# Swing-arm manipulator for hot forging billets

**Who and why**
- We build and run forging cells for customers and make our own handling machines.
- Men with hand tongs now carry billets from heater to press. It is hot, slow work, and hard to staff.

**What it must do**
- Carry 3 kg at up to 1,250 °C. First job: round billets 16 mm × 80 mm.
- Make 10 transfers a minute between stations 90° apart.
- Grip at any distance from 1,200 to 1,500 mm from the swing axis, up to 120° to either side.
- Serve billet heights from 820 to 980 mm above the floor. Turn the billet ±75° in plan.
- Enter dies with 100 mm of free height, 120 mm deep.
- Place within ±1 mm.
- Change worn gripping faces on the machine in 10 minutes.

**What it must fit**
- Base, with everything fixed to it, within 1,150 × 650 mm, anchored to concrete.
- Tail within 950 mm of the swing axis.
- At most 400 kg, lifted on our two 50 × 30 mm bars.
- Gripper joint to ISO 9409-1-50-4-M6.
- Supply: 3 × 400 V, 4 kW; air at 0.6 MPa.

**Surroundings and safety**
- Falling scale, radiant heat, shop air up to 40 °C.
- Neither billet nor arm may drop when power or air fails.
- ISO 10218-1 and IEC 60204-1. It works inside a fence.

**Business**
- 60 a year. Works cost at most €25,000.
- Our works cuts, forms, machines, welds, paints and wires. Suppliers cast, forge, mould, extrude, cut gears, heat-treat and assemble electronics.

---

**1. What the brief means in motion and force**

Ten transfers a minute leave 6 s each. I plan two 90° swings, four reach moves of 500 mm, four lifts of 100 mm and two grips. With 220°/s, 1 m/s and 0.5 m/s:

- 2 × 0.83 + 4 × 0.6 + 4 × 0.3 + 2 × 0.25 = 5.8 s.

I estimate 63 kg on the lift, payload included. At 5 m/s² this needs 63 × 14.8 = 930 N. At full reach and speed the swinging mass holds about 460 J.

**2. Keep the drives away from the billet**

A bought six-axis robot covers the space, but its wrist drives sit close to a 1,250 °C billet, and its price would take most of €25,000. A cylindrical machine needs only swing, lift, reach and a swivel. All servos can then stay well back.

The beam runs beside the column, 237 mm from the swing axis. On top it would be too high: the lift rails end 1,170 mm above the floor, so the jaws could not get below about 1,040 mm. Beside the column they cover 790 to 1,000 mm. The price is a side load on the lift, under which its guides' life is still to be worked out.

**3. Swing: little play at 1.73 m**

A ring gear as the last stage, with 0.2 mm of play at 150 mm radius, would give 2.3 mm at the jaws. I put the spur stage first, 30 to 75 teeth, and a hollow 32.54:1 cycloidal reducer last. The spur play then shrinks to 0.2 / 75 / 32.54 × 1,726 = 0.14 mm.

- The 1 kW motor gives 4.8 × 81.3 × 0.78 = 304 N m.
- Inertia is 2 × 460 / 3.84² = 62 kg m². Accelerating and braking with 570 N m for 1.67 s of each 6 s averages 301 N m (rms). The 1% to spare rests on an estimated inertia and proves nothing: the arm must be weighed and the motor's heat measured. If it runs hot, the arm must swing drawn in. With 600 N m it would be 309, more than the motor gives, so the controller stays at 570.
- The reducer is rated at 490 N m, so its maker must confirm these peaks.
- Past ±145° a steel dog meets a 60 × 50 polyurethane buffer: 460 J / 141 cm³ = 3.3 J/cm³. Its 48 kN also load the reducer's bearings, another point for the maker.

Nine lines rise through the bore. They hang in a 0.85 m loop, which takes the twist at 171° a metre.

**4. Lift: hold the load, and survive a broken belt**

A 25 × 10 ball screw and a 750 W motor give 2.4 × 2π / 0.010 × 0.9 = 1,360 N. The motor hangs beside the screw on a 1:1 belt; in line it would stand on top of the column. Its 3.2 N m brake holds 2,000 N against 620 N of weight.

The brake is on the motor side, so a broken belt lets the arm fall. A 54 × 31 × 38 polyurethane ring takes 146 J at 2.5 J/cm³. A steel block under the screw's lower support leads the blow into the disc, past the support's screws. That spares the machine, not a hand under the arm: the screw itself must get a second spring-applied brake of 3.2 N m, on the same release button, and an encoder that closes it once screw and motor no longer turn together. Room for both has to be found above its pulley, and the fall until the brake bites measured.

**5. Reach: 600 mm of travel with a short tail**

A 20 mm lead reaches 1 m/s at 3,000 rpm; a 10 mm lead would need 6,000. The motor gives 2.4 × 2π / 0.020 × 0.9 = 680 N. Two size 20 rails carry the slider.

The beam is a 100 × 50 × 5 tube in 6063-T6. Above the slider, two cable holes leave a section modulus of 12.5 cm³. With 20 kg at the wrist, 20 × 15 × 1.125 = 340 N m gives 27 MPa, even without the support roller in front. At the holes' edges it triples to 81 MPa, ±27 of it alternating; the alloy yields at 170 and endures about ±70. That roller has an eccentric collar, which sets it to the beam.

The beam's length follows from the turned wrist. With the arm out and the wrist 75° toward the column's side, the jaws stand 882 + 550 + 278 × cos 75° = 1,504 mm from the swing axis. A beam 60 mm shorter would end at 1,444 mm, short of the 1,500 asked.

**6. Swivel: motor 585 mm behind the spindle**

A motor on the spindle would be 278 mm from the jaws' middle. A steel-cord belt inside the beam puts it 863 mm away with the wrist straight. Motor, 25:1 gearbox and 2:1 belt give 0.64 × 50 × 0.85 = 27 N m. A full-speed swing asks 740 N × 0.038 m = 28 N m, but for 1.66 s of each 6 s, so 15 N m rms.

**7. Grip: enough force from a flat cylinder**

The tongs must be slim, so the bore is an oval of 830 mm², or 498 N at 0.6 MPa; I count on 490 N. Through plain levers a jaw would press with 245 × 47 / 152 = 76 N. Friction of 0.2 in the vees would then hold 43 N, but swing and reach pull a 3 kg billet with about 115 N.

Toggle links give 245 / sin 17° × 47 / 152 = 260 N, or about 220 N after friction. Then 2 × 220 × √2 × 0.2 = 124 N holds by friction alone, and hardened teeth add bite. Friction alone is only 1.1 times the pull, where grippers are given 2, and a hot billet could fly out. The billet's weight is therefore set with the job, and above 1.6 kg the controller swings only with the arm drawn in to 1.15 m, and reach and wrist at rest: 3 × 3.84² × 1.15 = 51 N. A bistable valve and check valves keep the grip when power or air fails. But they sit together, so a torn hose still frees the billet: the check valves must move to the cylinder.

Fingers and jaws are stainless 304 and 420, and a 4 mm phenolic plate stands between tongs and spindle. Each jaw sits on a key with two screws.

**8. Cabinet: cool and closed**

About 270 W stay inside. At 138 m³/h the air warms by 270 / (0.038 × 1.15 × 1,005) = 6 K. The braking resistor sits outside, under a slotted hood.

**9. Processes for 60 a year**

Castings for column and deck would need patterns and still need milling. At €25,000 I prefer sheet, plate and catalogue drives.

- *Frame, column, shelf:* S235, laser-cut and welded. Precision seats are milled after welding, so weld distortion is cut away.
- *Covers:* 2 mm DC01, laser-cut and bent.
- *Carriage, slider, wrist:* 6061-T6, milled.
- *Reach body:* an extrusion of our own. Sixty bodies use 63 m a year and need no milling of the trough and hollows.
- *Tong plates, levers:* C45, milled; links laser-cut and hardened.
- *Gears, spindle, pins:* 42CrMo4, turned and hardened.
- *Bought:* servos, drives, reducer, gearbox, screws, guides, bearings, belts, chains, bellows, cylinder, valve.

**10. Cables and hoses**

Cables leave the column's rear side, pass a chain to the carriage and a second chain to the beam. Two air hoses and two leads run in a duct above the belt. The hoses and the grip switch's lead hang in a sleeved loop between two glands, so the air fittings take no pull.

**11. Order of assembly**

1. Weld frame and skins; fit the wired electrical plate.
2. Build deck, reducer, gears and swing motor on the bench; lower them in.
3. Add disc, drum guard and column frame.
4. Fit lift rails, fall block, screw, saddles, motor and belt.
5. Add carriage and shelf, draw the cables up through the column and put on its cover, then add the finished reach module.
6. Bolt on the beam; slide in the belt, lower its drive into it, add the wrist, tension; lay the cables along the beam and fit the hoods.
7. Screw on the tongs' top plate, then the linkage cartridge from below.
8. Connect the tongs' hoses, fit the door, test the stop circuit.

For service, the bellows peel off for greasing, the cabinet's filter mats change from outside, and the tong cartridge comes off downward.

**12. Check against the brief**

| Target | Verdict |
|---|---|
| 3 kg, 1,250 °C | Forces met by calculation, as the controller swings heavy billets only with the arm drawn in, see section 7. These jaws take only slender billets; a short, thick one of 3 kg needs other fingers and jaws. Heat life to be tested |
| 10 a minute | 5.8 s calculated, with heavy billets turned while the arm reaches; to be tested. If 0.2 s is too little for settling, lift and swing must overlap |
| 1,200–1,500 mm | Met: 1,135–1,726 mm with the wrist straight, and up to 1,504 mm with it turned 75° toward the column's side |
| ±120°, ±75° | Met: the axes turn ±145° and ±90°. As the arm is offset, the jaws reach 133° on one side, and just 120° with the wrist turned 75° outward |
| 820–980 mm | Met: 790–1,000 mm |
| Die space 100 × 120 mm | Met: 78 mm high over 140 mm |
| ±1 mm | To be tested; 3 kg bends the beam by about 0.7 mm without the roller. Each arc minute of reducer play adds 0.5 mm, so its maker must state it. The claws reach 4 mm below the billet, so flat dies need relief there |
| Jaw change in 10 min | To be tested |
| Base | Met: 1,008 × 559 mm; its anchors are yet to be sized |
| Tail | Met: 853 mm |
| 400 kg | 340 kg estimated; to be weighed |
| Lifting bars | Openings 52 × 32 mm, so 1 mm a side; to be tried, as a weld seam inside the tubes could take this up |
| Gripper joint | Met: four M6 on 50 mm, centring bore 31.5 mm |
| 4 kW | Met: 2,700 / 0.85 + 240 W = 3.4 kW |
| Air at 0.6 MPa | Met; grip force is worked out at this pressure |
| Scale, 40 °C | Cabinet air about 46 °C, to be held against the drives' limit; bellows to be tested in scale. Radiant heat on wrist and hoses isn't worked out; a shield may have to be added |
| No drop | Brakes and check valves provided; to be tested. Missed if the lift belt breaks, as the arm then drops onto the buffer (section 4), and if a hose to the tongs tears, as the billet then comes free (section 7) |
| ISO 10218-1 | Brake release provided; whole machine to be assessed |
| IEC 60204-1 | Missed in height: isolator at 470 mm, cabinet stop at 380 mm and brake releases at 420 and 365 mm, where 600 is asked. All four must go into a box at the fence, clear of the arm and at least 600 mm up. Its place has to be settled with the buyer, and its cables and their way into the cabinet worked out. The rest is to be assessed. Pendant and desk carry the working stops |
| €25,000 | Not costed, and to be priced before release; served by sections 2 and 9 |

Weak spots still open:

- Jaws wear, and are cut for each billet size. Above about 35 mm diameter the vee nears the jaw's back, and the fingers must change too.
- The phenolic plate tolerates far less heat than the steel around it, so its temperature must be measured. Too hot, it must give way to mica.

The screw's second brake with its encoder (section 4), the cylinder's check valves (section 7) and the box at the fence (section 12) are not in the model that follows, and must be worked out, made and tested before release.

design.py (build123d, millimetres) builds the pieces and their assembly, and ends with product, the parts list, where each made piece names the folder of its shop programs. Its other words: bodies: what moves as one, the first standing still; joins: how the copies of a body hold; joints: a tree, each at 0 in the pose drawn; stops: copies that meet at the end of a range; loops: pins that close a linkage; couples: gears, screws, belts and cables; cables: drawn only; order: each copy with the way it comes from, and how far; show: about six seconds of the product at work; stands: false if it is held, hung or bolted down; mounted: what a wall, door or bench holds; slings: cloth or cord fast to two bodies; carries: the load of its use; yearly: how many are made in a year; spec: the ratings, loads, sizes and flows of such a product; drives: what moves each axis; tools: tool points with their payload; unit: two parts of one bought reducer or screw. Part 1 of 6:

FILE: design.py
"""Swing-arm forging manipulator: swing, lift, reach and swivel on servos, and air-driven tongs."""

import functools
import math
from typing import NamedTuple

from build123d import *


# ---------------------------------------------------------------- sizes

SWING_POSE, SWIVEL_POSE = 7, -8
SWING_RANGE, SWIVEL_RANGE = 145, 90  # each way
LIFT_DOWN, LIFT_UP, REACH_BACK, REACH_OUT = 110, 100, 50, 550
GRIP_STROKE, GRIP_RESERVE = 14, 6  # of the piston: from the billet's first touch to open, and on to its end cap
SHEET, BEND_R, LEAD_IN, PLAY = 2, 2, 0.5, 0.05
EDGE_BREAK = 0.3  # milled on plates, and brushed on sheets that are too large to tumble
# A round dowel places a piece, and a diamond pin clocks it. Its head bears only across the line between the two, and gives d x play / (2 x land) each way along it: 0.07 at 5 across, 0.11 at 8
DIAMOND_LAND, DIAMOND_PLAY, DIAMOND_PRESS, DIAMOND_FLANK = 1, 0.03, 0.03, 30
LOOSE, CLAMP_GAP, SENSING_GAP = 0.5, 0.2, 1  # beside welded and extruded faces; under a bearing's cover; before a switch
FACING, RUN_OUT = 0.5, 8  # cut from rolled plate under a precision unit; from a slide's last working place to its buffer

# Cabinet
CABINET_L, CABINET_W, CABINET_X, CABINET_R, CABINET_Z = 910, 500, 55, 22, 95
DECK_Z, DECK_T = 625, 15
FRONT_X, REAR_X, SIDE_Y = CABINET_X - CABINET_L / 2, CABINET_X + CABINET_L / 2, CABINET_W / 2
FOOT_INSET, FOOT_D, FOOT_T, FOOT_STUD = 43, 145, 18, 24
FOOT_XS, FOOT_Y = (FRONT_X + FOOT_INSET, REAR_X - FOOT_INSET), SIDE_Y - FOOT_INSET
FLOOR_T, TUBE, TUBE_WALL, TUBE_R = 4, 50, 3, 6
FOOT_PAD, FOOT_PAD_T, DECK_PAD_T, DECK_PAD_XS = 70, 25, 18, (FOOT_XS[0], -170, 190, FOOT_XS[1])
FLOOR_Z, SKIN_TOP = CABINET_Z + FLOOR_T, DECK_Z - DECK_T - LOOSE
POST_Z, FRAME_TOP = FLOOR_Z + FOOT_PAD_T, DECK_Z - DECK_T - DECK_PAD_T
RAIL_ZS = (170, FRAME_TOP - TUBE / 2)
LIFTING_W, LIFTING_H, LIFTING_WALL, LIFTING_Y = 60, 40, 4, 127
SKIN_SEAM_X, SKIN_SEAM_Y = -300, -170
DOOR_X, DOOR_Z, DOOR_W, DOOR_H, DOOR_LAP, DOOR_GAP, GASKET_T = 70, 370, 690, 370, 20, 2, 3
VENT_Y, VENT_W, VENT_D, VENT_BOTTOM, VENT_TOP = -45, 100, 60, 404, 598
VENT_FLANGE, VENT_SLOT, VENT_SLOT_PITCH, VENT_SLOTS = 20, 6, 11, 15
# The braking resistor sheds its 130 W outside, under the vent hood
RESISTOR, RESISTOR_FOOT, RESISTOR_Z, RESISTOR_STANDOFF, RESISTOR_GLAND_Z = (135, 60, 30), 15, 512, (7.1, 12), 422
GRILLE, GRILLE_T, GRILLE_SKIRT, FILTER_OPENING, FILTER_PITCH, FILTER_XY = 255, 6, 2, 224, 236, (185, 40)
FILTER_T, FILTER_DEPTH, FILTER_MAT, FILTER_FAN = 9, 10, (217, 15), (200, 97)
CONTROLS_Y, ISOLATOR_Z, STOP_Z, PENDANT_Z, GLAND_Z, GLAND_YS, GLAND_HOLE = 110, 470, 380, 300, 230, (30, -40, -5), 16.3
RELEASE_Y, RELEASE_ZS, RESCUE_Z = 50, (420, 365), 315
REGULATOR_Y, REGULATOR_Z, AIR_PORT_OUT = -110, 340, 30
SKIN_EARTH, DOOR_EARTH, DECK_EARTH, LUG_T, LUG_L, LUG_AXIS = (-110, 260), (DOOR_X, 330), (110, -110), 0.8, 16, 3
COLUMN_EARTHS, SHELL_EARTH, BOX_EARTH = ((-45, -25), (80, -100)), (-162, 150), (690, -26)
TIE_X, TIE_L, TIE_W, TIE_DROP = 150, 46, 34, 22

# Electrical plate
PANEL_X, PANEL_Z, PANEL_W, PANEL_H, PANEL_T = 55, 370, 740, 440, 4
PANEL_Y = -FOOT_Y + TUBE / 2 + PANEL_T
DIN_Z, DIN_L, UPPER_ROW_Z = 260, 680, 440
DRIVE_XS, DRIVE_W, DRIVE_H, DRIVE_D = (100, 170, 240, 310), 58, 160, 130
FILTER_X, INTERFACE_X, EARTH_X = 385, -200, 405
TERMINALS_X, BREAKER_X, CONTACTOR_XS, SAFETY_X, SUPPLY_X, CONTROLLER_X = 355, 290, (225, 170), 115, 50, -80
INTERFACE_SIZE, JUNCTION_SIZE, BOARD_T, BOARD_EDGE, BOARD_HOLE, STANDOFF_H = (160, 90), (76, 48), 1.6, 4.5, 3.2, 10
INTERFACE_SOCKETS = {
    "controller": (0, -36), "safety relay": (-52, -28), "brakes": (-52, 8), "column": (-25, 36), "swing switch": (20, 36), "fan": (45, 36), "pressure switch": (52, -28),
    "lift release": (-70, 26), "swing release": (-70, 12), "rescue": (-70, -28),
}
JUNCTION_SOCKETS = {"in": (0, 15), "out": (0, -15), "coil": (28, 0), "A": (-28, 9), "B": (-28, 0), "C": (-28, -9)}

# Swing; heights from the deck's top, but the cable loop's from the floor
DRUM_D, DRUM_H, DRUM_FLANGE_D, DRUM_SEAM, DRUM_SCREW_R = 395, 101, 445, 1, 210
DRUM_FLANGE_BORE = 387  # clears the swing stop's corners by 2
DISC_D, DISC_T, DISC_TOP = 365, 20, 103
REDUCER_FLANGE_D, REDUCER_PILOT_D, REDUCER_PCD, REDUCER_FLANGE_T, REDUCER_RATIO = 222, 182, 204, 22, 32.54
OUTPUT_D, OUTPUT_PCD, INPUT_D, INPUT_PCD, PILOT_DEPTH, SWING_BORE = 160, 125, 84, 70, 3, 56
DECK_ORING, DECK_GROOVE_W, DECK_GROOVE_DEPTH = (186, 2), 2.8, 1.5
GEAR_MODULE, PINION_TEETH, GEAR_TEETH, GEAR_W, GEAR_Z, BACKLASH = 2, 30, 75, 20, -39, 0.1
GEAR_RECESS_D, GEAR_RECESS = 82, 5.5
PINION_W, PINION_HUB_D, PINION_HUB_L = 22, 44, 16
GEAR_CENTRES = GEAR_MODULE * (PINION_TEETH + GEAR_TEETH) / 2
CASE_R, CASE_T, CASE_ROOM_R, CASE_ROOM_DEPTH, CASE_NOSE, CASE_SCREW_R, PINION_ROOM_D = 110, 55, 82, 30, 140, 100, 70
LINER_D, LINER_BORE, LINER_FLANGE_D, LINER_FLANGE_T, LINER_PCD = 54, 46, 76, 6, 66
# The arm at full speed and reach carries 460 J, which a buffer takes at 3.3 J/cm3 and 48 kN; a screw of the stop then bears 20 kN
DOG_R, DOG_SIZE, DOG_SCREW_PITCH, SWING_SWITCH_ANGLE = 147, (60, 44, 70), (36, 24), 45
STOP_ANGLE, STOP_XS, STOP_H, SWING_BUFFER, SWING_BUFFER_Z = 147, (138, 188), 75, (60, 50), 45
STOP_FACE, STOP_HOLES, STOP_DOWEL_X = DOG_SIZE[1] / 2 + SWING_BUFFER[1], ((155, 0), (177, -16), (177, 16)), 179
NIPPLE_XY = (30, -55)
# The lift motor's cable in the middle, and round it air, wrist encoder and motor, lift encoder, earth, multicore, reach motor and encoder
BORE_CABLES, BORE_RING, BORE_CLAMP_L, BORE_CLAMP_T = (10, 8, 6, 7, 6, 4, 8, 8, 6), 28, 88, 12
# They hang in a loop with 0.85 m between the clamps, and twist 171 degrees a metre at the swing's ends
LOOP_R, LOOP_BOTTOM, LOOP_TOP, LOOP_BRACKET_W, LOOP_BRACKET_YS, LOOP_BRACKET_T = 88, 122, 234, 96, (-12, 44), 4

# Column; heights from the disc's top
COLUMN_W, COLUMN_H, COLUMN_GAP, COLUMN_BACK, COLUMN_FACE, BROW_Y, BROW_Z = 288, 544, 2, -189, 81, 143, 467
TOP_CHAMFER, LOW_CHAMFER = 37, (44, 67)
COLUMN_INNER = COLUMN_W - 2 * SHEET
TOP_WINDOW, TOP_WINDOW_Y, BACK_WINDOW, BACK_WINDOW_Z, PANEL_GAP, LEDGE = (224, 268), -4, (254, 394), 287, 0.6, 18
BEACON_HOLE, BEACON_AT = 18, (68, -93)
SIDE_HOLES = {5: [(-160, 438), (-158, 230), (-158, 213), (-158, 106), (-61, 213), (-61, 106)], 10: [(-39, 68)]}
BULGE_W, BULGE_D, BULGE_H, BULGE_Z, BULGE_CHAMFER = 170, 105, 290, 320, 28
FAN_Z, FAN, FAN_PITCH, FAN_T, GUARD, GUARD_T, MAT_T = 350, 120, 105, 25, 122, 8, 3
FRAME_BACK, FRAME_FACE, COLUMN_FOOT_T, COLUMN_TOP_Z, COLUMN_TOP_T = -140, 75, 24, 444, 15
RAIL_PLATE_W, RAIL_PLATE_Y, RAIL_PLATE_T, RAIL_SEAT_Y, RIB_X, RIB_T, RIB_MARGIN = 222, 22, 20, 40, 97, 12, 26
CABLE_EXIT, CABLE_EXIT_Z, EXIT_PITCH = (108, 26), 150, 12

CARRIAGE_W, CARRIAGE_H, CARRIAGE_T, CARRIAGE_Y, CARRIAGE_Z = 280, 180, 40, 105, 232
LIFT_RAIL_X, LIFT_RAIL_L, LIFT_RAIL_Z, LIFT_BLOCK_Z, RAIL_PITCH = 70, 430, 227, 45, 60
LIFT_SCREW_Y, LIFT_SCREW_D, LIFT_LEAD, LIFT_JOURNAL, LIFT_END_D = 74, 25, 10, 20, 15
LIFT_NUT_D, LIFT_NUT_L, LIFT_NUT_FLANGE_T, LIFT_NUT_PCD = 40, 62, 12, 51
LIFT_BUFFER_BORE, LIFT_BUFFER_T, LIFT_LOCKNUT = 31, 25, (32, 10)  # the upper buffer takes 29 J at full speed
# Should the belt break, the lower buffer takes the fall's 146 J at 2.5 J/cm3. Its 22 kN go straight down through the support and a block into the disc, past the support's screws
FALL_BUFFER_D, FALL_BUFFER_T, FALL_BLOCK_W, FALL_BLOCK_YS, FALL_BLOCK_GAP = 54, 38, 86, (-32, 28), 34
NUT_HOUSING_W, NUT_HOUSING_H, NUT_HOUSING_BACK = 86, 50, 28
SADDLE_XS, SADDLE_T, SADDLE_SCREW_X, SADDLE_LIP, SADDLE_DOWEL_Z = (44.5, 111), 25, 101, 4, 38
LIFT_NUT_TOP = CARRIAGE_Z + NUT_HOUSING_H / 2 + LIFT_NUT_FLANGE_T
FIXED_SUPPORT_L, FREE_SUPPORT_L, SUPPORT_SCREW_X = 35, 26, 35
FIXED_SUPPORT_Z = LIFT_NUT_TOP + LIFT_UP + RUN_OUT + LIFT_BUFFER_T
FREE_SUPPORT_Z = LIFT_NUT_TOP - LIFT_NUT_L - LIFT_DOWN - RUN_OUT - FALL_BUFFER_T - FREE_SUPPORT_L
BELT_PITCH, BELT_W, BELT_T, PULLEY_W, LIFT_TEETH, LIFT_BELT_L, LIFT_PULLEY_Z = 5, 15, 2, 18, 30, 425, 471
LIFT_CENTRES = (LIFT_BELT_L - LIFT_TEETH * BELT_PITCH) / 2
LIFT_MOTOR_Y = LIFT_SCREW_Y - LIFT_CENTRES
LIFT_MOUNT, MOUNT_T, SLOT_TRAVEL, MOTOR_WINDOW = (134, 100), 8, 10, (88, 112)
LIFT_SWITCH_AT = (-30, 128)
LIFT_BELLOWS_W, LIFT_BELLOWS_YS, LIFT_PLEAT, PLEAT_OPENING = 222, (83, 135), 20, 1.5  # a pleat opens to 1.5 times its depth, and has 2.4 mm when closed
CLOTH = 1
SHELF_L, SHELF_T, GUSSET_X, GUSSET_T, GUSSET_L, GUSSET_H = 400, 10, 128, 15, 150, 45
SHELF_DOWEL_X, MODULE_DOWEL_X, MODULE_SCREW_Y = 110, 150, 45
CHAIN_T, CHAIN_WALL, CHAIN_PITCH, CHAIN_END_L, CHAIN_END_T, BRACKET_T = 22, 3, 20, 30, 5, 3
LIFT_CHAIN_W, LIFT_CHAIN_X, LIFT_CHAIN_Y, LIFT_CHAIN_R, LIFT_CHAIN_Z, LIFT_CHAIN_LEGS = 64, 186, 53, 75, 380, (118, 90)

# Reach module; heights from its underside
ARM_Y, MODULE_Z = 237, 205
MODULE_W, MODULE_H, MODULE_FRONT, MODULE_REAR, BODY_H, GROOVE_Z, GROOVE = 130, 77, -428, 626, 48, 26, 3
FRONT_PLATE_T, REAR_PLATE_T, REAR_PLATE_DROP = 14, 38, 12
SHELF_DEPTH = ARM_Y + MODULE_W / 2 - CARRIAGE_Y - CARRIAGE_T
SEAT_Z, TROUGH_W, TROUGH_FLOOR, LIP_T, HOLLOW_YS, HOLLOW_ZS = 36, 48, 6, 8, (28, 57), (12, 25)
REACH_RAIL_Y, REACH_RAIL_L, REACH_BLOCK_X, RAIL_SHOULDER = 34, 850, 72, 3
SLIDER_L, SLIDER_TOP, SKIRT_T, STRIKER, STRIKER_Z = 240, 98, 4, (8, 46), 49
# The travel lies in the body's middle, so that at either buffer 99 mm are left for a bellows' 40 pleats and its two frames
REACH_RAIL_X = (MODULE_FRONT + MODULE_REAR) / 2
SLIDER_X = REACH_RAIL_X + (REACH_OUT - REACH_BACK) / 2
REACH_PLEAT = 12  # deep and few enough to close in that length; their valleys stand over the body's lips
BEAM_SCREW_XS, BEAM_DOWEL_PITCH = [SLIDER_X + 75 * i for i in (-1, 0, 1)], 200
REACH_SCREW_Z, REACH_SCREW_D, REACH_LEAD, REACH_JOURNAL, REACH_END_D, REACH_LOCKNUT = 36, 20, 20, 15, 10, (25, 8)
REACH_NUT_X, REACH_NUT_D, REACH_NUT_FLANGE_T, REACH_NUT_PCD, NUT_BRACKET_L, NUT_BRACKET_W = SLIDER_X - 14, 36, 10, 47, 45, 46
NUT_FLANGE_RIM, GREASE_WAY_D, GREASE_WAY_Z, GREASE_THREAD_L, ADAPTER_D, ADAPTER_L = 5.5, 5, 82, 8, 6, 11
BEARING_BLOCK_W, BEARING_BLOCK_TOP, BEARING_BLOCK_L, BLOCK_SHOULDER, BLOCK_DOWEL_Y = 87, 65, 32, 10, 34
FREE_FLOAT = 2  # behind the front bearing's outer ring, which slides in its seat as body and screw grow
CIRCLIP_GROOVE_D, CIRCLIP_GROOVE_W, CIRCLIP_T = 14.3, 1.1, 1  # DIN 471-15, keeps that bearing on its journal
REACH_BUFFER, REACH_BUFFER_AT = (20, 25), (14, 55)  # a pair takes the 29 J of full speed at 1.9 J/cm3
RETAINER, RETAINER_T, RETAINER_PITCH = 46, 4, 35
COUPLING_X, COUPLING_D, COUPLING_L, REACH_SWITCH_X = 597, 44, 55, 415
BOX_XS, BOX_YS, BOX_BOTTOM, BOX_PLUGS = (640, 797), (-MODULE_W / 2 - LOOSE, MODULE_W / 2), -44, ((691, 35), (725, -10))
ENCODER_PLUG, POWER_PLUG = (12, 8, 11, 44), (16, 10, 17, 60)  # thread, its length, body, its length
BOX_TOP_EDGE, BOX_NOTCH, TWIN_CLAMP_X, TWIN_CLAMP_H = -REAR_PLATE_DROP - LOOSE, (44, 16, 3), 530, 25
BOX_WINDOW, BOX_WINDOW_X, BOX_LID_LAP = (110, 88), 724, (12, 18)
TRAY_XS, TRAY_W, TRAY_LIP = (-468, 120), 64, 12
REACH_CHAIN_W, REACH_CHAIN_X, REACH_CHAIN_R, REACH_CHAIN_LEGS = 46, -10, 48, (70, 340)
ROLLER_FOOT_XS, ROLLER_FOOT_W, ROLLER_FOOT_T, ROLLER_X, ROLLER_POST = (-507, -400), 56, 12, -482, (47, 14, 95)
ROLLER_D, ROLLER_W, ROLLER_COLLAR_D, ROLLER_THROW = 26, 12, 13, 0.5  # KRE 26: its eccentric collar sets it to the beam
WEAR_STRIP_XS, WEAR_STRIP_W, WEAR_STRIP_T = (-560, 100), 20, 1
SPARE_PITCH, SPARE_Z, POST_EDGE_HOLE, ROLLER_FOOT_HOLE = 30, 33, (8, 42), (-496, 21)
POST_PAD_T, POST_PAD_ZS, POST_LEDGE, POST_LEDGE_T = 5, (19, 60), 18, 8

# Beam; heights from its top
BEAM_W, BEAM_H, BEAM_XS, WRIST_X = 100, 50, (-796, 480), -882  # so long that the jaws reach 1500 with the wrist turned 75 degrees inward
BEAM_WALL, BEAM_R, ACCESS_D = 5, 2, 15
BEAM_CABLE_XS, BEAM_CABLE_Y, BEAM_CABLE_HOLE, DUCT_EXIT_X = (-249.5, 243), 28, 28, -436
DUCT_XS, DUCT_W, DUCT_H, DUCT_WALL, DUCT_R = (BEAM_XS[0], -453), 30, 10, 2, 0.5
BELT_WINDOW_XS, BELT_WINDOW_W, BELT_COVER_XS, BELT_COVER_W, JACK_BAR = (-414, -273), 48, (-418, -345), 72, (12, 88, 10)
HOOD_W, HOOD_XS, HOOD_HS, HOOD_R, HOOD_TAB, ARCH = 96, (-512, -341, -231), (93, 156), 8, 20, (44, 63)
LOUVRES, LOUVRE, LOUVRE_PITCH, LOUVRE_AT = 8, (30, 5), 14.5, (-285, 72)
OVAL, OVAL_AT, OVAL_T, DETECTOR_X, DETECTOR_Z = (62, 26), (-372, 74), 2, -492, 37
REAR_HOOD_XS, REAR_HOOD_HS = (225, 300, 460), (128, 111)
REAR_HOOD_OPENING, REAR_HOOD_OPENING_X, VALVE_AT, ARM_BOARD_X = (60, 52, 10), 400, (410, -22), 308
# The swivel bears 28 N m in a full-speed swing: 740 N in a belt that is good for 1200
SMALL_TEETH, LARGE_TEETH, WRIST_BELT_L, WRIST_BELT_W, WRIST_PULLEY_W, WRIST_PULLEY_Z = 24, 48, 1350, 25, 28, -43
WRIST_SPAN = (WRIST_BELT_L - (SMALL_TEETH + LARGE_TEETH) * BELT_PITCH / 2) / 2
WRIST_CENTRES = WRIST_SPAN - ((LARGE_TEETH - SMALL_TEETH) * BELT_PITCH / (2 * math.pi)) ** 2 / (2 * WRIST_SPAN)
WRIST_MOUNT, WRIST_MOUNT_PITCH, GEARBOX_RATIO, GEARBOX_L, GEARBOX_PILOT, GEARBOX_PCD, GEARBOX_SHAFT = (56, 88), (30, 74), 25, 75, 40, 52, 16

# Wrist; heights from the beam's top
NOSE_R, TIP_T, TIP_TAPER, TIP_TAIL, TIP_TAIL_W, BAND_H, BAND_WALL = 60, 15, (77, 100), 224, 96, 37, 13
NOSE_L = BEAM_XS[0] - WRIST_X
HOUSING_T, BOSS_D, BOSS_Z, CAP_D, CAP_T, SWIVEL_SWITCH_X = 15, 84, -73, 70, 10, 74
TIP_SPARE_HOLES, TIP_SPARE_PCD, TIP_SPARE_DEPTH, TIP_DOWELS_XY = ((-37, -10), (-37, 10)), 40, 11, ((190, 0), (100, -24))
HOUSING_POCKET, CAP_SPIGOT, CAP_PCD = 7, 2, 58
# The tongs' hoses and lead leave the beam from below, and hang on its far side in a loop of 0.48 m between two glands. Over the swivel's range it bends to R35 at the least, and twists 105 degrees a metre
HOSE_EXIT_X, DUCT_OUTLET_D, HOSE_LOOP_R, HOSE_LOOP_Y, HOSE_LOOP_Z = 185, 20, 80, 187, -215
# A screw's head on the large pulley meets a buffer 5 degrees past the range, which takes the 7 J of full speed
SWIVEL_STOP_ANGLE, SWIVEL_DOG_R, SWIVEL_DOG_D, SWIVEL_BUFFER, SWIVEL_BUFFER_AT = 95, 28, 10, (14, 16), (31, -7.5)
STOP_BAR = (30, 92, 14)
WRIST_BEARING, WRIST_SEAL = (25, 47, 12), (32, 42, 7)  # 7005 AC and FKM lip seal
SPINDLE_TOP, SPINDLE_BORE, SPINDLE_KEY, SPINDLE_NUT = -2, 12, (8, 7, 22), (38, 12)
FLANGE_D, FLANGE_Z, FLANGE_T = 63, -95, 10
TOOL_PCD, TOOL_PILOT, TOOL_RECESS = 50, 31.5, 5  # ISO 9409-1-50-4-M6
FLAG_T, FLAG_R, FLAG_ANGLE, INSULATOR_T = 2, 80, 68, 4
WRIST_BEARING_Z = BOSS_Z + CAP_SPIGOT

# Tongs; heights from the top of their body
TONG_XS, TONG_W, TONG_TOP_T, TONG_H, TONG_BOTTOM_T, TONG_POST_XS = (-138, 32), 64, 12, 55, 10, (-50, -38)
OIL_HOLES = {6.6: [(-77, 0)], 3.3: [(-94, -20), (-94, 20)]}
CYLINDER_SIZE, CYLINDER_BAND, CYLINDER_PORT_XS, GRIP_Z, ROD_D = (68, 60, 30), (68, 18), (-19, 23), -29, 12
PISTON_XS, ROD_FLATS, ROD_THREAD_L, ROD_SHIM = (28, 42), (10, 5), 16, (8, 14, 1)  # the shim sets the toggle
GRIP_SWITCH_XS, GRIP_SWITCH_D, FITTING_D, FITTING_L = (-16, 6), 4, 9, 16
PIVOT_SEAT, PIVOT_PRESS, PIVOT_THREAD_L = 2, 0.03, 11
PIVOT_PLAY = 0.1  # off the pin: the bushes close as they are pressed into the levers
SLIDEWAY_XS, SLIDEWAY_W, SLIDEWAY_DEPTH = (-89, -49), 7, 3
HOSE_BRACKET_W, HOSE_BRACKET_STEP = 32, 17
HOSE_GLAND_X, HOSE_GLAND_Y, HOSE_GLAND_Z = sum(CYLINDER_PORT_XS) / 2, 83, -40
# The links stand 19 degrees short of dead centre, and 6 at the end cap: 4.2 mm of closing a jaw are in hand. Play and spring take 1 mm of the piston's 6,
# where a jaw gives 260 N, or 220 after friction. A billet 2 under size takes 3 mm. The grip switch is on over the first 4, so that empty jaws turn it off.
PIVOT, TAIL, CROSSHEAD_PIN = (-126, 20), (-81, 33), (-73, 10)
PIVOT_D, BUSH_D, PIVOT_BOSS_D, PIN_D, PIN_BOSS_D = 10, 14, 22, 6, 14
TAIL_BUSH_D = 8
LEVER_H, LINK_T, LINK_W, LINK_GAP = 16, 4, 12, 0.2
HOLDER_X, HOLDER_L, HOLDER_YS, HOLDER_ZS, TONGUE_T, FINGER_SCREW_PITCH = -164, 36, (9, 32), (-58, -14), 12, 18
FINGER_T, FINGER_H, FINGER_Z, JAW_X, JAW_L, JAW_H = 12, 16, -50, -278, 36, 26
JAW_T, JAW_GAP, BILLET_D, BILLET_L, BILLET_X, BILLET_Z = 16, 12, 16, 80, -323, -80  # jaws are milled to suit each billet
FINGER_KEY, FINGER_KEY_R, JAW_WASHER = (30, 10, 2), 3, (5.4, 9, 1.8)
# A billet lies on the sharp crests of a toothed vee. Its four lines of touch bear 620 N, and hold 310 N along it as the teeth bite, or 125 by a friction of 0.2 alone; swing and reach pull 115
JAW_FACE, CLAW_H, CLAW_ROOT, VEE_R = 5, 24, 18, 5.5
TOOTH_PITCH, TOOTH_CREST, TOOTH_FLANK = 4, 0.05, 60
TOOTH_DEPTH = (TOOTH_PITCH - TOOTH_CREST) / math.tan(math.radians(TOOTH_FLANK))
LINK_L = math.dist(TAIL, CROSSHEAD_PIN)


class Motor(NamedTuple):
    """A servo motor's catalogue sizes."""

    square: int
    pilot: int
    pcd: int
    screw: int
    flange: int
    shaft: int
    shaft_l: int
    length: int


class Guide(NamedTuple):
    """A profile rail's and its block's catalogue sizes."""

    rail_w: float
    rail_h: float
    screw: int
    sunk: float
    block_w: int
    block_l: int
    height: int
    holes: tuple


class Pin(NamedTuple):
    """The sizes of a dowel, and of the diamond pin that goes with it."""

    d: int
    length: int
    head: int


SWING_MOTOR = Motor(130, 110, 145, 8, 12, 22, 52, 185)
LIFT_MOTOR = Motor(80, 70, 90, 5, 8, 19, 35, 150)
REACH_MOTOR = Motor(80, 70, 90, 5, 8, 19, 35, 115)
WRIST_MOTOR = Motor(60, 50, 70, 4, 7, 14, 30, 70)
LIFT_GUIDE = Guide(23, 22, 6, 9, 48, 84, 40, (35, 35))  # size 25
REACH_GUIDE = Guide(20, 17.5, 5, 8.5, 44, 78, 30, (36, 32))  # size 20
CASE_PIN, COLUMN_PIN, SHELF_PIN, MODULE_PIN, BLOCK_PIN, BEAM_PIN = Pin(6, 22, 8), Pin(8, 24, 14), Pin(5, 20, 10), Pin(6, 18, 10), Pin(5, 12, 6), Pin(8, 16, 5)
SADDLE_PIN, TIP_PIN = COLUMN_PIN, BLOCK_PIN
FIXED_BEARING, FREE_BEARING = (15, 35, 11), (15, 32, 9)  # 7202 AC and 6002
KEY_ROOM = 0.3
KEYS = {10: (3, 1.2), 14: (5, 2), 15: (5, 2), 16: (5, 2), 19: (6, 2.5), 22: (8, 3), 25: (8, 3)}  # DIN 6885: width, height over the shaft
PITCH = {3: 0.5, 4: 0.7, 5: 0.8, 6: 1, 8: 1.25, 10: 1.5, 12: 1.75, 24: 3}
CLEARANCE = {3: 3.4, 4: 4.5, 5: 5.5, 6: 6.6, 8: 9, 10: 11, 12: 13.5}
COUNTERBORE = {3: 6.5, 4: 8, 5: 10, 6: 11, 8: 15, 10: 18}
CAP_HEAD = {3: 5.5, 4: 7, 5: 8.5, 6: 10, 8: 13, 10: 16, 12: 18}
SOCKET = {3: 2.5, 4: 3, 5: 4, 6: 5, 8: 6, 10: 8, 12: 10}
CLINCH = {3: (4.2, 6.3, 1.5), 4: (5.4, 7.9, 2), 5: (6.4, 8.7, 2)}  # shank, body, height
CAP, BUTTON, GRUB = "ISO4762", "ISO7380", "ISO4026"

# ---------------------------------------------------------------- where the pieces sit

UP, DOWN, REARWARD, FORWARD, FAR, NEAR = (0, 0, 1), (0, 0, -1), (1, 0, 0), (-1, 0, 0), (0, 1, 0), (0, -1, 0)
BOTH = (-1, 1)


def facing(frame, point, out, along=None):
    """A place in a frame whose z axis points out."""
    return frame * Plane(origin=point, z_dir=out, x_dir=along or (FAR if out[0] else REARWARD)).location


def within(at, places):
    return [at.inverse() * place for place in places]


def clocked(dowel, place, head_at=0):
    """A diamond pin's place, with x toward its round dowel; head_at: its length, where its head is at the far end."""
    toward = within(place, [dowel])[0].position
    return facing(place, (0, 0, head_at), DOWN if head_at else UP, (toward.X, toward.Y, 0))


def circle_of(d, count, z, start=0, centre=(0, 0)):
    angles = [math.radians(start + 360 * k / count) for k in range(count)]
    return [(centre[0] + d / 2 * math.cos(a), centre[1] + d / 2 * math.sin(a), z) for a in angles]


def corners_of(w, h, z, centre=(0, 0)):
    return [(centre[0] + i * w / 2, centre[1] + j * h / 2, z) for i in BOTH for j in BOTH]


def rail_holes(length):
    count = int((length - 30) // RAIL_PITCH) + 1
    return [(k - (count - 1) / 2) * RAIL_PITCH for k in range(count)]


def chain_screw_pitch(width):
    return width - 28


def board_holes(size, z=0):
    return corners_of(size[0] - 2 * BOARD_EDGE, size[1] - 2 * BOARD_EDGE, z)


WORLD = Location()
DECK = Pos(0, 0, DECK_Z)
COLUMN = Rot(0, 0, SWING_POSE) * Pos(0, 0, DECK_Z + DISC_TOP)
CARRIAGE = COLUMN * Pos(0, CARRIAGE_Y, CARRIAGE_Z)
MODULE = COLUMN * Pos(0, ARM_Y, MODULE_Z)
BEAM = MODULE * Pos(0, 0, SLIDER_TOP + BEAM_H)
WRIST = BEAM * Pos(WRIST_X, 0, 0)
SPINDLE = WRIST * Rot(0, 0, SWIVEL_POSE)
TONGS = SPINDLE * Pos(0, 0, FLANGE_Z - FLAG_T - INSULATOR_T)

FEET = [Pos(x, j * FOOT_Y, 0) for x in FOOT_XS for j in BOTH]
DECK_PADS = [Pos(x, j * FOOT_Y, FRAME_TOP) for x in DECK_PAD_XS for j in BOTH]
LONG_RAILS = [Pos(CABINET_X, j * FOOT_Y, z) for j in BOTH for z in RAIL_ZS]
DOOR_AT = facing(WORLD, (DOOR_X, SIDE_Y + DOOR_GAP, DOOR_Z), FAR, FORWARD)
INLET_AT, OUTLET_AT = FILTERS = [DOOR_AT * Pos(j * FILTER_XY[0], j * FILTER_XY[1], SHEET) for j in BOTH]
TIE_AT = Pos(TIE_X, -SIDE_Y, DECK_Z)
VENT_AT = Pos(REAR_X, VENT_Y, VENT_BOTTOM + SHEET)


def on_panel(x, z, out=0):
    return facing(WORLD, (x, PANEL_Y + out, z), FAR, FORWARD)


def on_rear(y, z, out=0):
    return facing(WORLD, (REAR_X + out, y, z), REARWARD)


PANEL_AT, DIN_AT = on_panel(PANEL_X, PANEL_Z), on_panel(PANEL_X, DIN_Z)
DRIVES = [on_panel(x, UPPER_ROW_Z) for x in DRIVE_XS]
FILTER_AT, REGULATOR_AT = on_panel(FILTER_X, UPPER_ROW_Z), on_rear(REGULATOR_Y, REGULATOR_Z)
INTERFACE_AT = on_panel(INTERFACE_X, UPPER_ROW_Z + 30, STANDOFF_H)
RESISTOR_AT = on_rear(VENT_Y, RESISTOR_Z, RESISTOR_STANDOFF[1] - SHEET)
RESISTOR_GLANDS = [facing(WORLD, (REAR_X - SHEET, VENT_Y + 16 * j, RESISTOR_GLAND_Z), FORWARD) for j in BOTH]
RELEASES, RESCUE_AT = [on_rear(RELEASE_Y, z) for z in RELEASE_ZS], on_rear(RELEASE_Y, RESCUE_Z)
ISOLATOR_AT, STOP_AT, PENDANT_AT, LINE_AT = [on_rear(CONTROLS_Y, z) for z in (ISOLATOR_Z, STOP_Z, PENDANT_Z, GLAND_Z)]
GLANDS = [on_rear(y, GLAND_Z) for y in GLAND_YS]
EARTH_STUDS = [
    facing(WORLD, (REAR_X, *SKIN_EARTH), FORWARD, DOWN), facing(WORLD, (DOOR_EARTH[0], SIDE_Y + DOOR_GAP + SHEET, DOOR_EARTH[1]), NEAR, DOWN),
    facing(COLUMN, (COLUMN_W / 2, *SHELL_EARTH), FORWARD, DOWN), facing(MODULE, (BOX_EARTH[0], BOX_YS[1] + SHEET, BOX_EARTH[1]), NEAR),
]
SKIN_LUG, DOOR_LUG, SHELL_LUG, BOX_LUG = STUD_LUGS = [stud * Pos(0, 0, SHEET) for stud in EARTH_STUDS]
PLATE_LUG, DECK_LUG = on_panel(EARTH_X, DIN_Z - 45) * Rot(0, 0, -90), facing(DECK, (*DECK_EARTH, -DECK_T), DOWN)
COLUMN_LUGS = [facing(COLUMN, (*at, COLUMN_FOOT_T), UP, along) for at, along in zip(COLUMN_EARTHS, (FORWARD, NEAR))]
LOOP_BRACKET_AT = Pos(2 * LOOP_R, 0, LOOP_TOP)
LOOP_CLAMP_AT = LOOP_BRACKET_AT * Pos(0, 0, LOOP_BRACKET_T + BORE_CLAMP_T) * Rot(0, 180, 0)

CASE_AT = DECK * Pos(0, 0, -DECK_T)
GEAR_AT = DECK * Pos(0, 0, GEAR_Z)
SWING_MOTOR_AT = CASE_AT * Pos(-GEAR_CENTRES, 0, -CASE_T) * Rot(0, 0, 180)
PINION_AT = DECK * Pos(-GEAR_CENTRES, 0, GEAR_Z - 1) * Rot(0, 0, 180)
LINER_AT, NIPPLE_AT = CASE_AT * Pos(0, 0, -CASE_T), facing(CASE_AT, (*NIPPLE_XY, -CASE_T), DOWN)
BORE_LANES = [(0, 0), *[p[:2] for p in circle_of(BORE_RING, 8, 0)]]
CASE_DOWELS = [CASE_AT * Pos(*p) for p in circle_of(2 * CASE_SCREW_R, 2, -CASE_PIN.head, 105)]
CASE_DIAMOND_AT = clocked(*CASE_DOWELS)
DRUMS = [DECK, DECK * Rot(0, 0, 180)]
SWING_BUFFERS = [facing(DECK * Rot(0, 0, j * (180 - STOP_ANGLE)), (DOG_R, -j * STOP_FACE, SWING_BUFFER_Z), (0, j, 0)) for j in BOTH]
SWING_SWITCH_AT = DECK * Rot(0, 0, SWING_SWITCH_ANGLE) * Pos(DOG_R, 0, DISC_TOP - DISC_T - DOG_SIZE[2] - 2)
DOG_AT = COLUMN * Pos(-DOG_R, 0, -DISC_T)
STOP_DOWELS = [at * Pos(0, 0, -15) for at in (DECK * Pos(STOP_DOWEL_X, 0, 0), DOG_AT)]

COLUMN_DOWELS = [COLUMN * Pos(i * 126, -34, -10) for i in BOTH]
COLUMN_DIAMOND_AT = clocked(*COLUMN_DOWELS, COLUMN_PIN.length)
BORE_CLAMP_AT = COLUMN * Pos(0, 0, COLUMN_FOOT_T)
RAIL_PLATE_AT = COLUMN * Pos(0, RAIL_PLATE_Y, COLUMN_FOOT_T)
CLAMP_HOLES = [facing(WORLD, (i * 89, RAIL_PLATE_T, z), FAR) for i in BOTH for z in (30, 210, 390)]
RIBS = [COLUMN * Pos(i * (RIB_X + RIB_T / 2), RAIL_PLATE_Y, COLUMN_FOOT_T) for i in BOTH]
COLUMN_TOP_AT = COLUMN * Pos(0, 0, COLUMN_TOP_Z)
TOP_PANEL_AT = COLUMN * Pos(0, TOP_WINDOW_Y, COLUMN_H - SHEET)
BACK_PANEL_AT = facing(COLUMN, (0, COLUMN_BACK + SHEET, BACK_WINDOW_Z), NEAR)
BULGE_AT = COLUMN * Pos(0, COLUMN_BACK, BULGE_Z)
GUARD_AT = facing(COLUMN, (0, COLUMN_BACK - BULGE_D, FAN_Z), NEAR)
COLUMN_FAN_AT = GUARD_AT * Pos(0, 0, -SHEET - FAN_T)
COLUMN_BOARD_AT = COLUMN * Pos(-20, -80, COLUMN_FOOT_T + STANDOFF_H)
CABLE_EXIT_AT = facing(COLUMN, (COLUMN_W / 2, LIFT_CHAIN_Y - LIFT_CHAIN_R, CABLE_EXIT_Z), REARWARD, UP)
LIFT_RAILS = [facing(COLUMN, (i * LIFT_RAIL_X, RAIL_SEAT_Y, LIFT_RAIL_Z), FAR, UP) for i in BOTH]
LIFT_BLOCKS = [facing(COLUMN, (i * LIFT_RAIL_X, RAIL_SEAT_Y, CARRIAGE_Z + k * LIFT_BLOCK_Z), FAR, UP) for i in BOTH for k in BOTH]
LIFT_AXIS = COLUMN * Pos(0, LIFT_SCREW_Y, 0)
FIXED_SUPPORT_AT, FREE_SUPPORT_AT = LIFT_AXIS * Pos(0, 0, FIXED_SUPPORT_Z), LIFT_AXIS * Pos(0, 0, FREE_SUPPORT_Z)
NUT_HOUSING_AT = LIFT_AXIS * Pos(0, 0, CARRIAGE_Z)
LIFT_NUT_AT = NUT_HOUSING_AT * Pos(0, 0, NUT_HOUSING_H / 2)
LIFT_NIPPLE_AT = facing(LIFT_NUT_AT, (LIFT_NUT_PCD / 2 + NUT_FLANGE_RIM, 0, LIFT_NUT_FLANGE_T / 2), REARWARD, UP)  # greased from above, with the carriage down and the upper bellows off
LIFT_MOTOR_AT = COLUMN_TOP_AT * Pos(0, LIFT_MOTOR_Y, COLUMN_TOP_T)
LIFT_PULLEYS = [COLUMN * Pos(0, y, LIFT_PULLEY_Z) for y in (LIFT_SCREW_Y, LIFT_MOTOR_Y)]
LIFT_SWITCH = facing(COLUMN, (LIFT_SWITCH_AT[0], LIFT_SCREW_Y - NUT_HOUSING_BACK - SENSING_GAP, LIFT_SWITCH_AT[1]), FAR)
SADDLES = [CARRIAGE, CARRIAGE * Rot(0, 180, 0)]
SADDLE_DOWELS = [facing(CARRIAGE, (SADDLE_SCREW_X, -12, k * SADDLE_DOWEL_Z), FAR) for k in BOTH]
SHELF_AT = COLUMN * Pos(0, CARRIAGE_Y + CARRIAGE_T, MODULE_Z)
GUSSETS = [SHELF_AT * Pos(i * GUSSET_X, 0, -SHELF_T) for i in BOTH]
SHELF_DOWELS = [facing(SHELF_AT, (i * SHELF_DOWEL_X, -10, -SHELF_T / 2), FAR) for i in BOTH]
MODULE_DOWELS = [MODULE * Pos(i * MODULE_DOWEL_X, -MODULE_SCREW_Y, -SHELF_T) for i in BOTH]
SADDLE_DIAMOND_AT, SHELF_DIAMOND_AT, MODULE_DIAMOND_AT = clocked(*SADDLE_DOWELS, SADDLE_PIN.length), clocked(*SHELF_DOWELS, SHELF_PIN.length), clocked(*MODULE_DOWELS)
LIFT_CHAIN_AT = facing(COLUMN, (LIFT_CHAIN_X, LIFT_CHAIN_Y, LIFT_CHAIN_Z), REARWARD, DOWN)
LIFT_ANCHOR_AT = COLUMN * Pos(COLUMN_W / 2, LIFT_CHAIN_Y - LIFT_CHAIN_R - CHAIN_T / 2, LIFT_CHAIN_Z - LIFT_CHAIN_LEGS[0])
LIFT_DRIVER_AT = COLUMN * Pos(CARRIAGE_W / 2, LIFT_CHAIN_Y + LIFT_CHAIN_R + CHAIN_T / 2 + CHAIN_END_T, LIFT_CHAIN_Z - LIFT_CHAIN_LEGS[1])
LIFT_CHAIN_END_AT = facing(LIFT_DRIVER_AT, (LIFT_CHAIN_X - CARRIAGE_W / 2, 0, CHAIN_END_L / 2), FAR, UP)


def on_reach_axis(x):
    """A place on the reach screw: z points to the rear, x up."""
    return facing(MODULE, (x, 0, REACH_SCREW_Z), REARWARD, UP)


REACH_RAILS = [MODULE * Pos(REACH_RAIL_X, j * REACH_RAIL_Y, SEAT_Z) for j in BOTH]
REACH_BLOCKS = [MODULE * Pos(SLIDER_X + i * REACH_BLOCK_X, j * REACH_RAIL_Y, SEAT_Z) for i in BOTH for j in BOTH]
SLIDER_END = SLIDER_L / 2 + RUN_OUT + REACH_BUFFER[1]
FIXED_BLOCK_X, FREE_BLOCK_X = SLIDER_X + SLIDER_END + REACH_BACK, SLIDER_X - SLIDER_END - REACH_OUT
FIXED_BLOCK_AT, FREE_BLOCK_AT = MODULE * Pos(FIXED_BLOCK_X, 0, 0), MODULE * Pos(FREE_BLOCK_X, 0, 0) * Rot(0, 0, 180)
REACH_BUFFERS = [facing(at, (0, j * REACH_BUFFER_AT[0], REACH_BUFFER_AT[1]), FORWARD) for at in (FIXED_BLOCK_AT, FREE_BLOCK_AT) for j in BOTH]
BLOCK_DOWELS = [at * Pos(BEARING_BLOCK_L / 2, j * BLOCK_DOWEL_Y, SEAT_Z - 6) for at in (FIXED_BLOCK_AT, FREE_BLOCK_AT) for j in BOTH]
BLOCK_DIAMONDS = [clocked(*BLOCK_DOWELS[:2]), clocked(*BLOCK_DOWELS[2:])]
FIXED_BEARINGS = [on_reach_axis(FIXED_BLOCK_X + BLOCK_SHOULDER + k * FIXED_BEARING[2]) for k in range(2)]
FREE_BEARING_AT = on_reach_axis(FREE_BLOCK_X - BLOCK_SHOULDER - FREE_BEARING[2])
RETAINER_AT = on_reach_axis(FIXED_BLOCK_X + BEARING_BLOCK_L)
NUT_BRACKET_AT, REACH_NUT_AT = MODULE * Pos(REACH_NUT_X, 0, REACH_SCREW_Z), on_reach_axis(REACH_NUT_X) * Rot(180, 0, 0)
SLIDER_AT = MODULE * Pos(SLIDER_X, 0, 0)
ADAPTER_AT = MODULE * Pos(REACH_NUT_X - REACH_NUT_FLANGE_T / 2, 0, REACH_SCREW_Z + REACH_NUT_PCD / 2 + NUT_FLANGE_RIM)
REACH_NIPPLE_AT = facing(MODULE, (REACH_NUT_X - REACH_NUT_FLANGE_T / 2, -MODULE_W / 2, GREASE_WAY_Z), NEAR)
BEAM_DOWELS = [SLIDER_AT * Pos(x, 0, SLIDER_TOP + BEAM_WALL - BEAM_PIN.length) for x in (-BEAM_DOWEL_PITCH / 2, BEAM_DOWEL_PITCH / 2)]
BEAM_DIAMOND_AT = clocked(*BEAM_DOWELS, BEAM_PIN.length)
FRONT_PLATE_AT, REAR_PLATE_AT = MODULE * Pos(MODULE_FRONT, 0, 0), MODULE * Pos(MODULE_REAR, 0, 0)
REACH_MOTOR_AT = on_reach_axis(MODULE_REAR + REAR_PLATE_T) * Rot(180, 0, 0)
COUPLING_AT = on_reach_axis(COUPLING_X)
BOX_AT = MODULE * Pos(BOX_XS[0], 0, 0)
BOX_LID_AT = MODULE * Pos(BOX_WINDOW_X, 0, BOX_BOTTOM)
PLUGS = [facing(MODULE, (x, BOX_YS[0] - SHEET, z), NEAR) for x, z in BOX_PLUGS]
TWIN_CLAMP_AT = MODULE * Pos(TWIN_CLAMP_X, 0, 0)
REACH_SWITCH = MODULE * Pos(REACH_SWITCH_X, 0, TROUGH_FLOOR + 3 - SENSING_GAP)
TRAY_AT = MODULE * Pos(0, MODULE_W / 2, 0)
REACH_CHAIN_Y, REACH_CHAIN_TOP = MODULE_W / 2 + TRAY_W / 2, SHEET + CHAIN_T + 2 * REACH_CHAIN_R
REACH_CHAIN_AT = facing(MODULE, (REACH_CHAIN_X, REACH_CHAIN_Y, SHEET + CHAIN_T / 2 + REACH_CHAIN_R), NEAR)
REACH_DRIVER_AT = MODULE * Pos(REACH_CHAIN_X + REACH_CHAIN_LEGS[1] - CHAIN_END_L / 2, BEAM_W / 2, REACH_CHAIN_TOP + CHAIN_END_T)
REACH_CHAIN_END_AT = REACH_DRIVER_AT * Pos(0, REACH_CHAIN_Y - BEAM_W / 2, 0)
ROLLER_POST_AT = MODULE * Pos(ROLLER_X, 0, 0)

ROLLER_AT = facing(ROLLER_POST_AT, (0, 0, SLIDER_TOP - WEAR_STRIP_T - ROLLER_D / 2), NEAR)
ROLLER_HOLE_AT = ROLLER_AT * Pos(ROLLER_THROW, 0, 0)

WRIST_MOUNT_AT = WRIST * Pos(WRIST_CENTRES, 0, 0)
GEARBOX_AT = WRIST_MOUNT_AT * Pos(0, 0, MOUNT_T)
WRIST_MOTOR_AT = GEARBOX_AT * Pos(0, 0, GEARBOX_L) * Rot(180, 0, 0)
SMALL_PULLEY_AT = WRIST_MOUNT_AT * Pos(0, 0, WRIST_PULLEY_Z)
BELT_COVER_AT = BEAM * Pos(sum(BELT_COVER_XS) / 2, 0, 0)
JACK_BAR_AT = BEAM * Pos(BELT_COVER_XS[1] + JACK_BAR[0] / 2, 0, 0)
DUCT_AT = BEAM * Pos(sum(DUCT_XS) / 2, 0, -BEAM_WALL - DUCT_H / 2)
HOOD_AT, REAR_HOOD_AT = BEAM * Pos(HOOD_XS[0], 0, 0), BEAM * Pos(REAR_HOOD_XS[0], 0, 0)
HOOD_SIDES = [HOOD_AT * Pos(0, j * (HOOD_W - SHEET) / 2, 0) for j in BOTH]
REAR_HOOD_SIDES = [REAR_HOOD_AT * Pos(0, j * (BEAM_W - SHEET) / 2, 0) for j in BOTH]
HOOD_TRIM_AT = facing(BEAM, (REAR_HOOD_OPENING_X, (BEAM_W - SHEET) / 2, 0), NEAR)
BUSHINGS = [*(BEAM * Pos(x, j * BEAM_CABLE_Y, 0) for x in BEAM_CABLE_XS for j in BOTH), BEAM * Pos(DUCT_EXIT_X, 0, 0)]
DETECTOR_AT = BEAM * Pos(DETECTOR_X, 0, DETECTOR_Z)
VALVE, ARM_BOARD_AT = BEAM * Pos(*VALVE_AT, 0), BEAM * Pos(ARM_BOARD_X, 0, STANDOFF_H)
WRIST_BEARINGS = [WRIST * Pos(0, 0, WRIST_BEARING_Z + k * WRIST_BEARING[2]) for k in range(2)]
CAP_AT = WRIST * Pos(0, 0, BOSS_Z)
TIP_DOWELS = [WRIST * Pos(*at, -BEAM_WALL) for at in TIP_DOWELS_XY]
TIP_DIAMOND_AT = clocked(*TIP_DOWELS)
LARGE_PULLEY_AT = SPINDLE * Pos(0, 0, WRIST_PULLEY_Z)
SPINDLE_KEY_Z = WRIST_PULLEY_Z + WRIST_PULLEY_W / 2 - 1
SPINDLE_NUT_Z = WRIST_PULLEY_Z + WRIST_PULLEY_W
STOP_BAR_X = CAP_HEAD[SWIVEL_DOG_D] / 2 + SWIVEL_BUFFER[1] - SWIVEL_DOG_R * math.cos(math.radians(SWIVEL_STOP_ANGLE))
SWIVEL_BUFFERS = [facing(WRIST, (STOP_BAR_X, j * SWIVEL_BUFFER_AT[0], SWIVEL_BUFFER_AT[1]), FORWARD) for j in BOTH]
SWIVEL_SWITCH = facing(WRIST, (SWIVEL_SWITCH_X, 0, FLANGE_Z + SENSING_GAP), DOWN)

TOOL_DOWEL_AT = TONGS * Pos(TOOL_PCD / 2, 0, -7)
GRIP_SWITCH_AT = TONGS * Pos(0, (CYLINDER_SIZE[1] - GRIP_SWITCH_D) / 2, GRIP_Z + (CYLINDER_SIZE[2] + CYLINDER_BAND[1]) / 4)
PORT_PLUGS, FITTINGS = [[facing(TONGS, (x, j * CYLINDER_BAND[0] / 2, GRIP_Z), (0, j, 0)) for x in CYLINDER_PORT_XS] for j in BOTH]
PIVOT_PINS = [TONGS * Pos(PIVOT[0], j * PIVOT[1], -TONG_H) for j in BOTH]
POST_DOWEL_AT = TONGS * Pos(sum(TONG_POST_XS) / 2, 0, -TONG_TOP_T - 6)
CYLINDER_AT = TONGS * Pos(TONG_POST_XS[1], 0, GRIP_Z)
CROSSHEAD_AT = TONGS * Pos(CROSSHEAD_PIN[0], 0, GRIP_Z)
ROD_SHIM_AT = facing(CROSSHEAD_AT, (PIN_BOSS_D / 2, 0, 0), REARWARD)
HOSE_BRACKET_AT = TONGS * Pos(0, TONG_W / 2, 0)
HOSE_GLANDS = [facing(WRIST, (HOSE_EXIT_X, 0, -BEAM_H), DOWN), facing(TONGS, (HOSE_GLAND_X, HOSE_GLAND_Y, HOSE_GLAND_Z), FAR)]
LEVERS = [TONGS * Pos(PIVOT[0], j * PIVOT[1], GRIP_Z) * Rot(90 - 90 * j, 0, 0) for j in BOTH]
HOLDERS = [TONGS * Pos(HOLDER_X, 0, 0) * Rot(0, 0, 90 - 90 * j) for j in BOTH]
FINGERS = [TONGS * Pos(HOLDER_X, j * HOLDER_YS[1], FINGER_Z) * Rot(90 - 90 * j, 0, 0) for j in BOTH]
JAWS = [TONGS * Pos(JAW_X, 0, BILLET_Z) * Rot(0, 0, 90 - 90 * j) for j in BOTH]
LINK_ANGLE = math.degrees(math.atan2(TAIL[1] - CROSSHEAD_PIN[1], TAIL[0] - CROSSHEAD_PIN[0]))
LINK_REACH = LEVER_H / 2 + LINK_GAP + LINK_T
LINKS = [CROSSHEAD_AT * Pos(0, j * CROSSHEAD_PIN[1], k * (LINK_REACH - LINK_T / 2)) * Rot(0, 0, j * LINK_ANGLE) for j in BOTH for k in BOTH]
PINS = [TONGS * Pos(x, j * y, GRIP_Z + LINK_REACH) for j in BOTH for x, y in (CROSSHEAD_PIN, TAIL)]

# ---------------------------------------------------------------- screws
# Cap screws are class 12.9. Those on the moving links have a locking patch (DIN 267-27), on the tongs one for 200 C. The earth screws have none.
# The jaws' screws are martensitic stainless, so that they grow with the jaws, and are locked by wedge washers; a key takes their shear.


class Screws(NamedTuple):
    """Like screws that do one job. A seat is where a head bears, with z out of the work."""

    name: str
    body: str
    standard: str
    d: int
    length: int
    seats: list

    def first(self, count):
        return self._replace(seats=self.seats[:count])


FASTENERS = []


def screws(name, body, standard, d, length, frames, points, out=UP):
    frames = frames if isinstance(frames, list) else [frames]
    outs = out if isinstance(out, list) else [out] * len(points)
    FASTENERS.append(Screws(name, body, standard, d, length, [facing(frame, p, o) for frame in frames for p, o in zip(points, outs)]))
    return FASTENERS[-1]


def behind(s, grip):
    """The places of these screws' nuts."""
    return [seat * Pos(0, 0, -grip) * Rot(180, 0, 0) for seat in s.seats]


def motor_screws(name, body, motor, length, at):
    return screws(name, body, CAP, motor.screw, length, at, circle_of(motor.pcd, 4, -motor.flange, 45), DOWN)


def hub_screws(name, body, hubs, shaft, z, d=4, length=6):
    """A set screw on the key."""
    return screws(name, body, GRUB, d, length, hubs, [(shaft / 2 + KEYS[shaft][1] + length, 0, z)], REARWARD)


DECK_SCREWS = screws("Deck screw", "base", CAP, 10, 16, DECK_PADS, [(0, 0, DECK_PAD_T + DECK_T - 10.5)])
DOOR_SCREWS = screws("Door screw", "base", BUTTON, 5, 10, DOOR_AT, [(i * (DOOR_W - DOOR_LAP) / 4, j * (DOOR_H - DOOR_LAP) / 2, SHEET) for i in range(-2, 3) for j in (-1, 0, 1) if j or abs(i) == 2])
FILTER_SCREWS = screws("Filter screw", "base", BUTTON, 4, 8, FILTERS, corners_of(FILTER_PITCH, FILTER_PITCH, -SHEET), DOWN)
VENT_SCREWS = screws("Vent hood screw", "base", BUTTON, 4, 8, VENT_AT, [(SHEET, j * (VENT_W + VENT_FLANGE) / 2, z) for j in BOTH for z in (25, 165)], REARWARD)
TIE_SCREWS = screws("Tie bracket screw", "base", BUTTON, 4, 8, TIE_AT, [(i * 14, TIE_W - 10, SHEET) for i in BOTH])
PANEL_SCREWS = screws("Plate screw", "base", CAP, 6, 16, WORLD, [(PANEL_X + i * 300, PANEL_Y, z) for i in BOTH for z in RAIL_ZS], FAR)
DIN_SCREWS = screws("Mounting rail screw", "base", BUTTON, 4, 6, DIN_AT, [(i * (DIN_L / 2 - 8), 0, 1) for i in (-1, 0, 1)])
DEVICE_SCREWS = screws("Device screw", "base", CAP, 4, 8, [*DRIVES, FILTER_AT], [(0, j * (DRIVE_H / 2 + 7), 3) for j in BOTH])
REGULATOR_SCREWS = screws("Regulator screw", "base", CAP, 4, 8, REGULATOR_AT, [(i * 32, 0, 3) for i in BOTH])
EARTH_SCREWS = screws("Earth screw", "base", CAP, 4, 6, [PLATE_LUG, DECK_LUG], [(0, 0, LUG_T)])
RESISTOR_SCREWS = screws("Resistor screw", "base", CAP, 4, 10, RESISTOR_AT, [(0, j * (RESISTOR[0] + RESISTOR_FOOT) / 2, 3) for j in BOTH])
RESISTOR_STANDOFFS = [seat * Pos(0, 0, -3 - RESISTOR_STANDOFF[1]) for seat in RESISTOR_SCREWS.seats]
ISOLATOR_SCREWS = screws("Isolator screw", "base", BUTTON, 4, 16, ISOLATOR_AT, [(i * 24, 0, 6) for i in BOTH])
SOCKET_SCREWS = screws("Socket screw", "base", BUTTON, 3, 8, [PENDANT_AT, LINE_AT], corners_of(26, 26, 3))
INTERFACE_SCREWS = screws("Interface board screw", "base", CAP, 3, 6, INTERFACE_AT, board_holes(INTERFACE_SIZE, BOARD_T))
BORE_CLAMP_HOLES = [(i * (BORE_CLAMP_L / 2 - 8), 0, BORE_CLAMP_T) for i in BOTH]
LOOP_CLAMP_SCREWS = screws("Loop clamp screw", "base", CAP, 4, 16, LOOP_BRACKET_AT * Pos(0, 0, LOOP_BRACKET_T), BORE_CLAMP_HOLES)

REDUCER_SCREWS = screws("Reducer screw", "base", CAP, 8, 35, DECK, circle_of(REDUCER_PCD, 8, REDUCER_FLANGE_T, 22.5))
GEAR_SCREWS = screws("Centre gear screw", "swing input", CAP, 5, 20, GEAR_AT, circle_of(INPUT_PCD, 6, GEAR_RECESS), DOWN)
CASE_SCREWS = screws("Gear case screw", "base", CAP, 6, 60, CASE_AT, [*(circle_of(2 * CASE_SCREW_R, 8, 6.5 - CASE_T)[k] for k in (0, 1, 2, 6, 7)), *((-GEAR_CENTRES - 60, j * 28, 6.5 - CASE_T) for j in BOTH)], DOWN)
SWING_MOTOR_SCREWS = motor_screws("Swing motor screw", "base", SWING_MOTOR, 25, SWING_MOTOR_AT)
PINION_SCREWS = hub_screws("Pinion set screw", "swing rotor", PINION_AT, SWING_MOTOR.shaft, -PINION_HUB_L / 2, 6, 8)
LINER_SCREWS = screws("Liner screw", "base", CAP, 4, 16, LINER_AT, circle_of(LINER_PCD, 3, -LINER_FLANGE_T), DOWN)
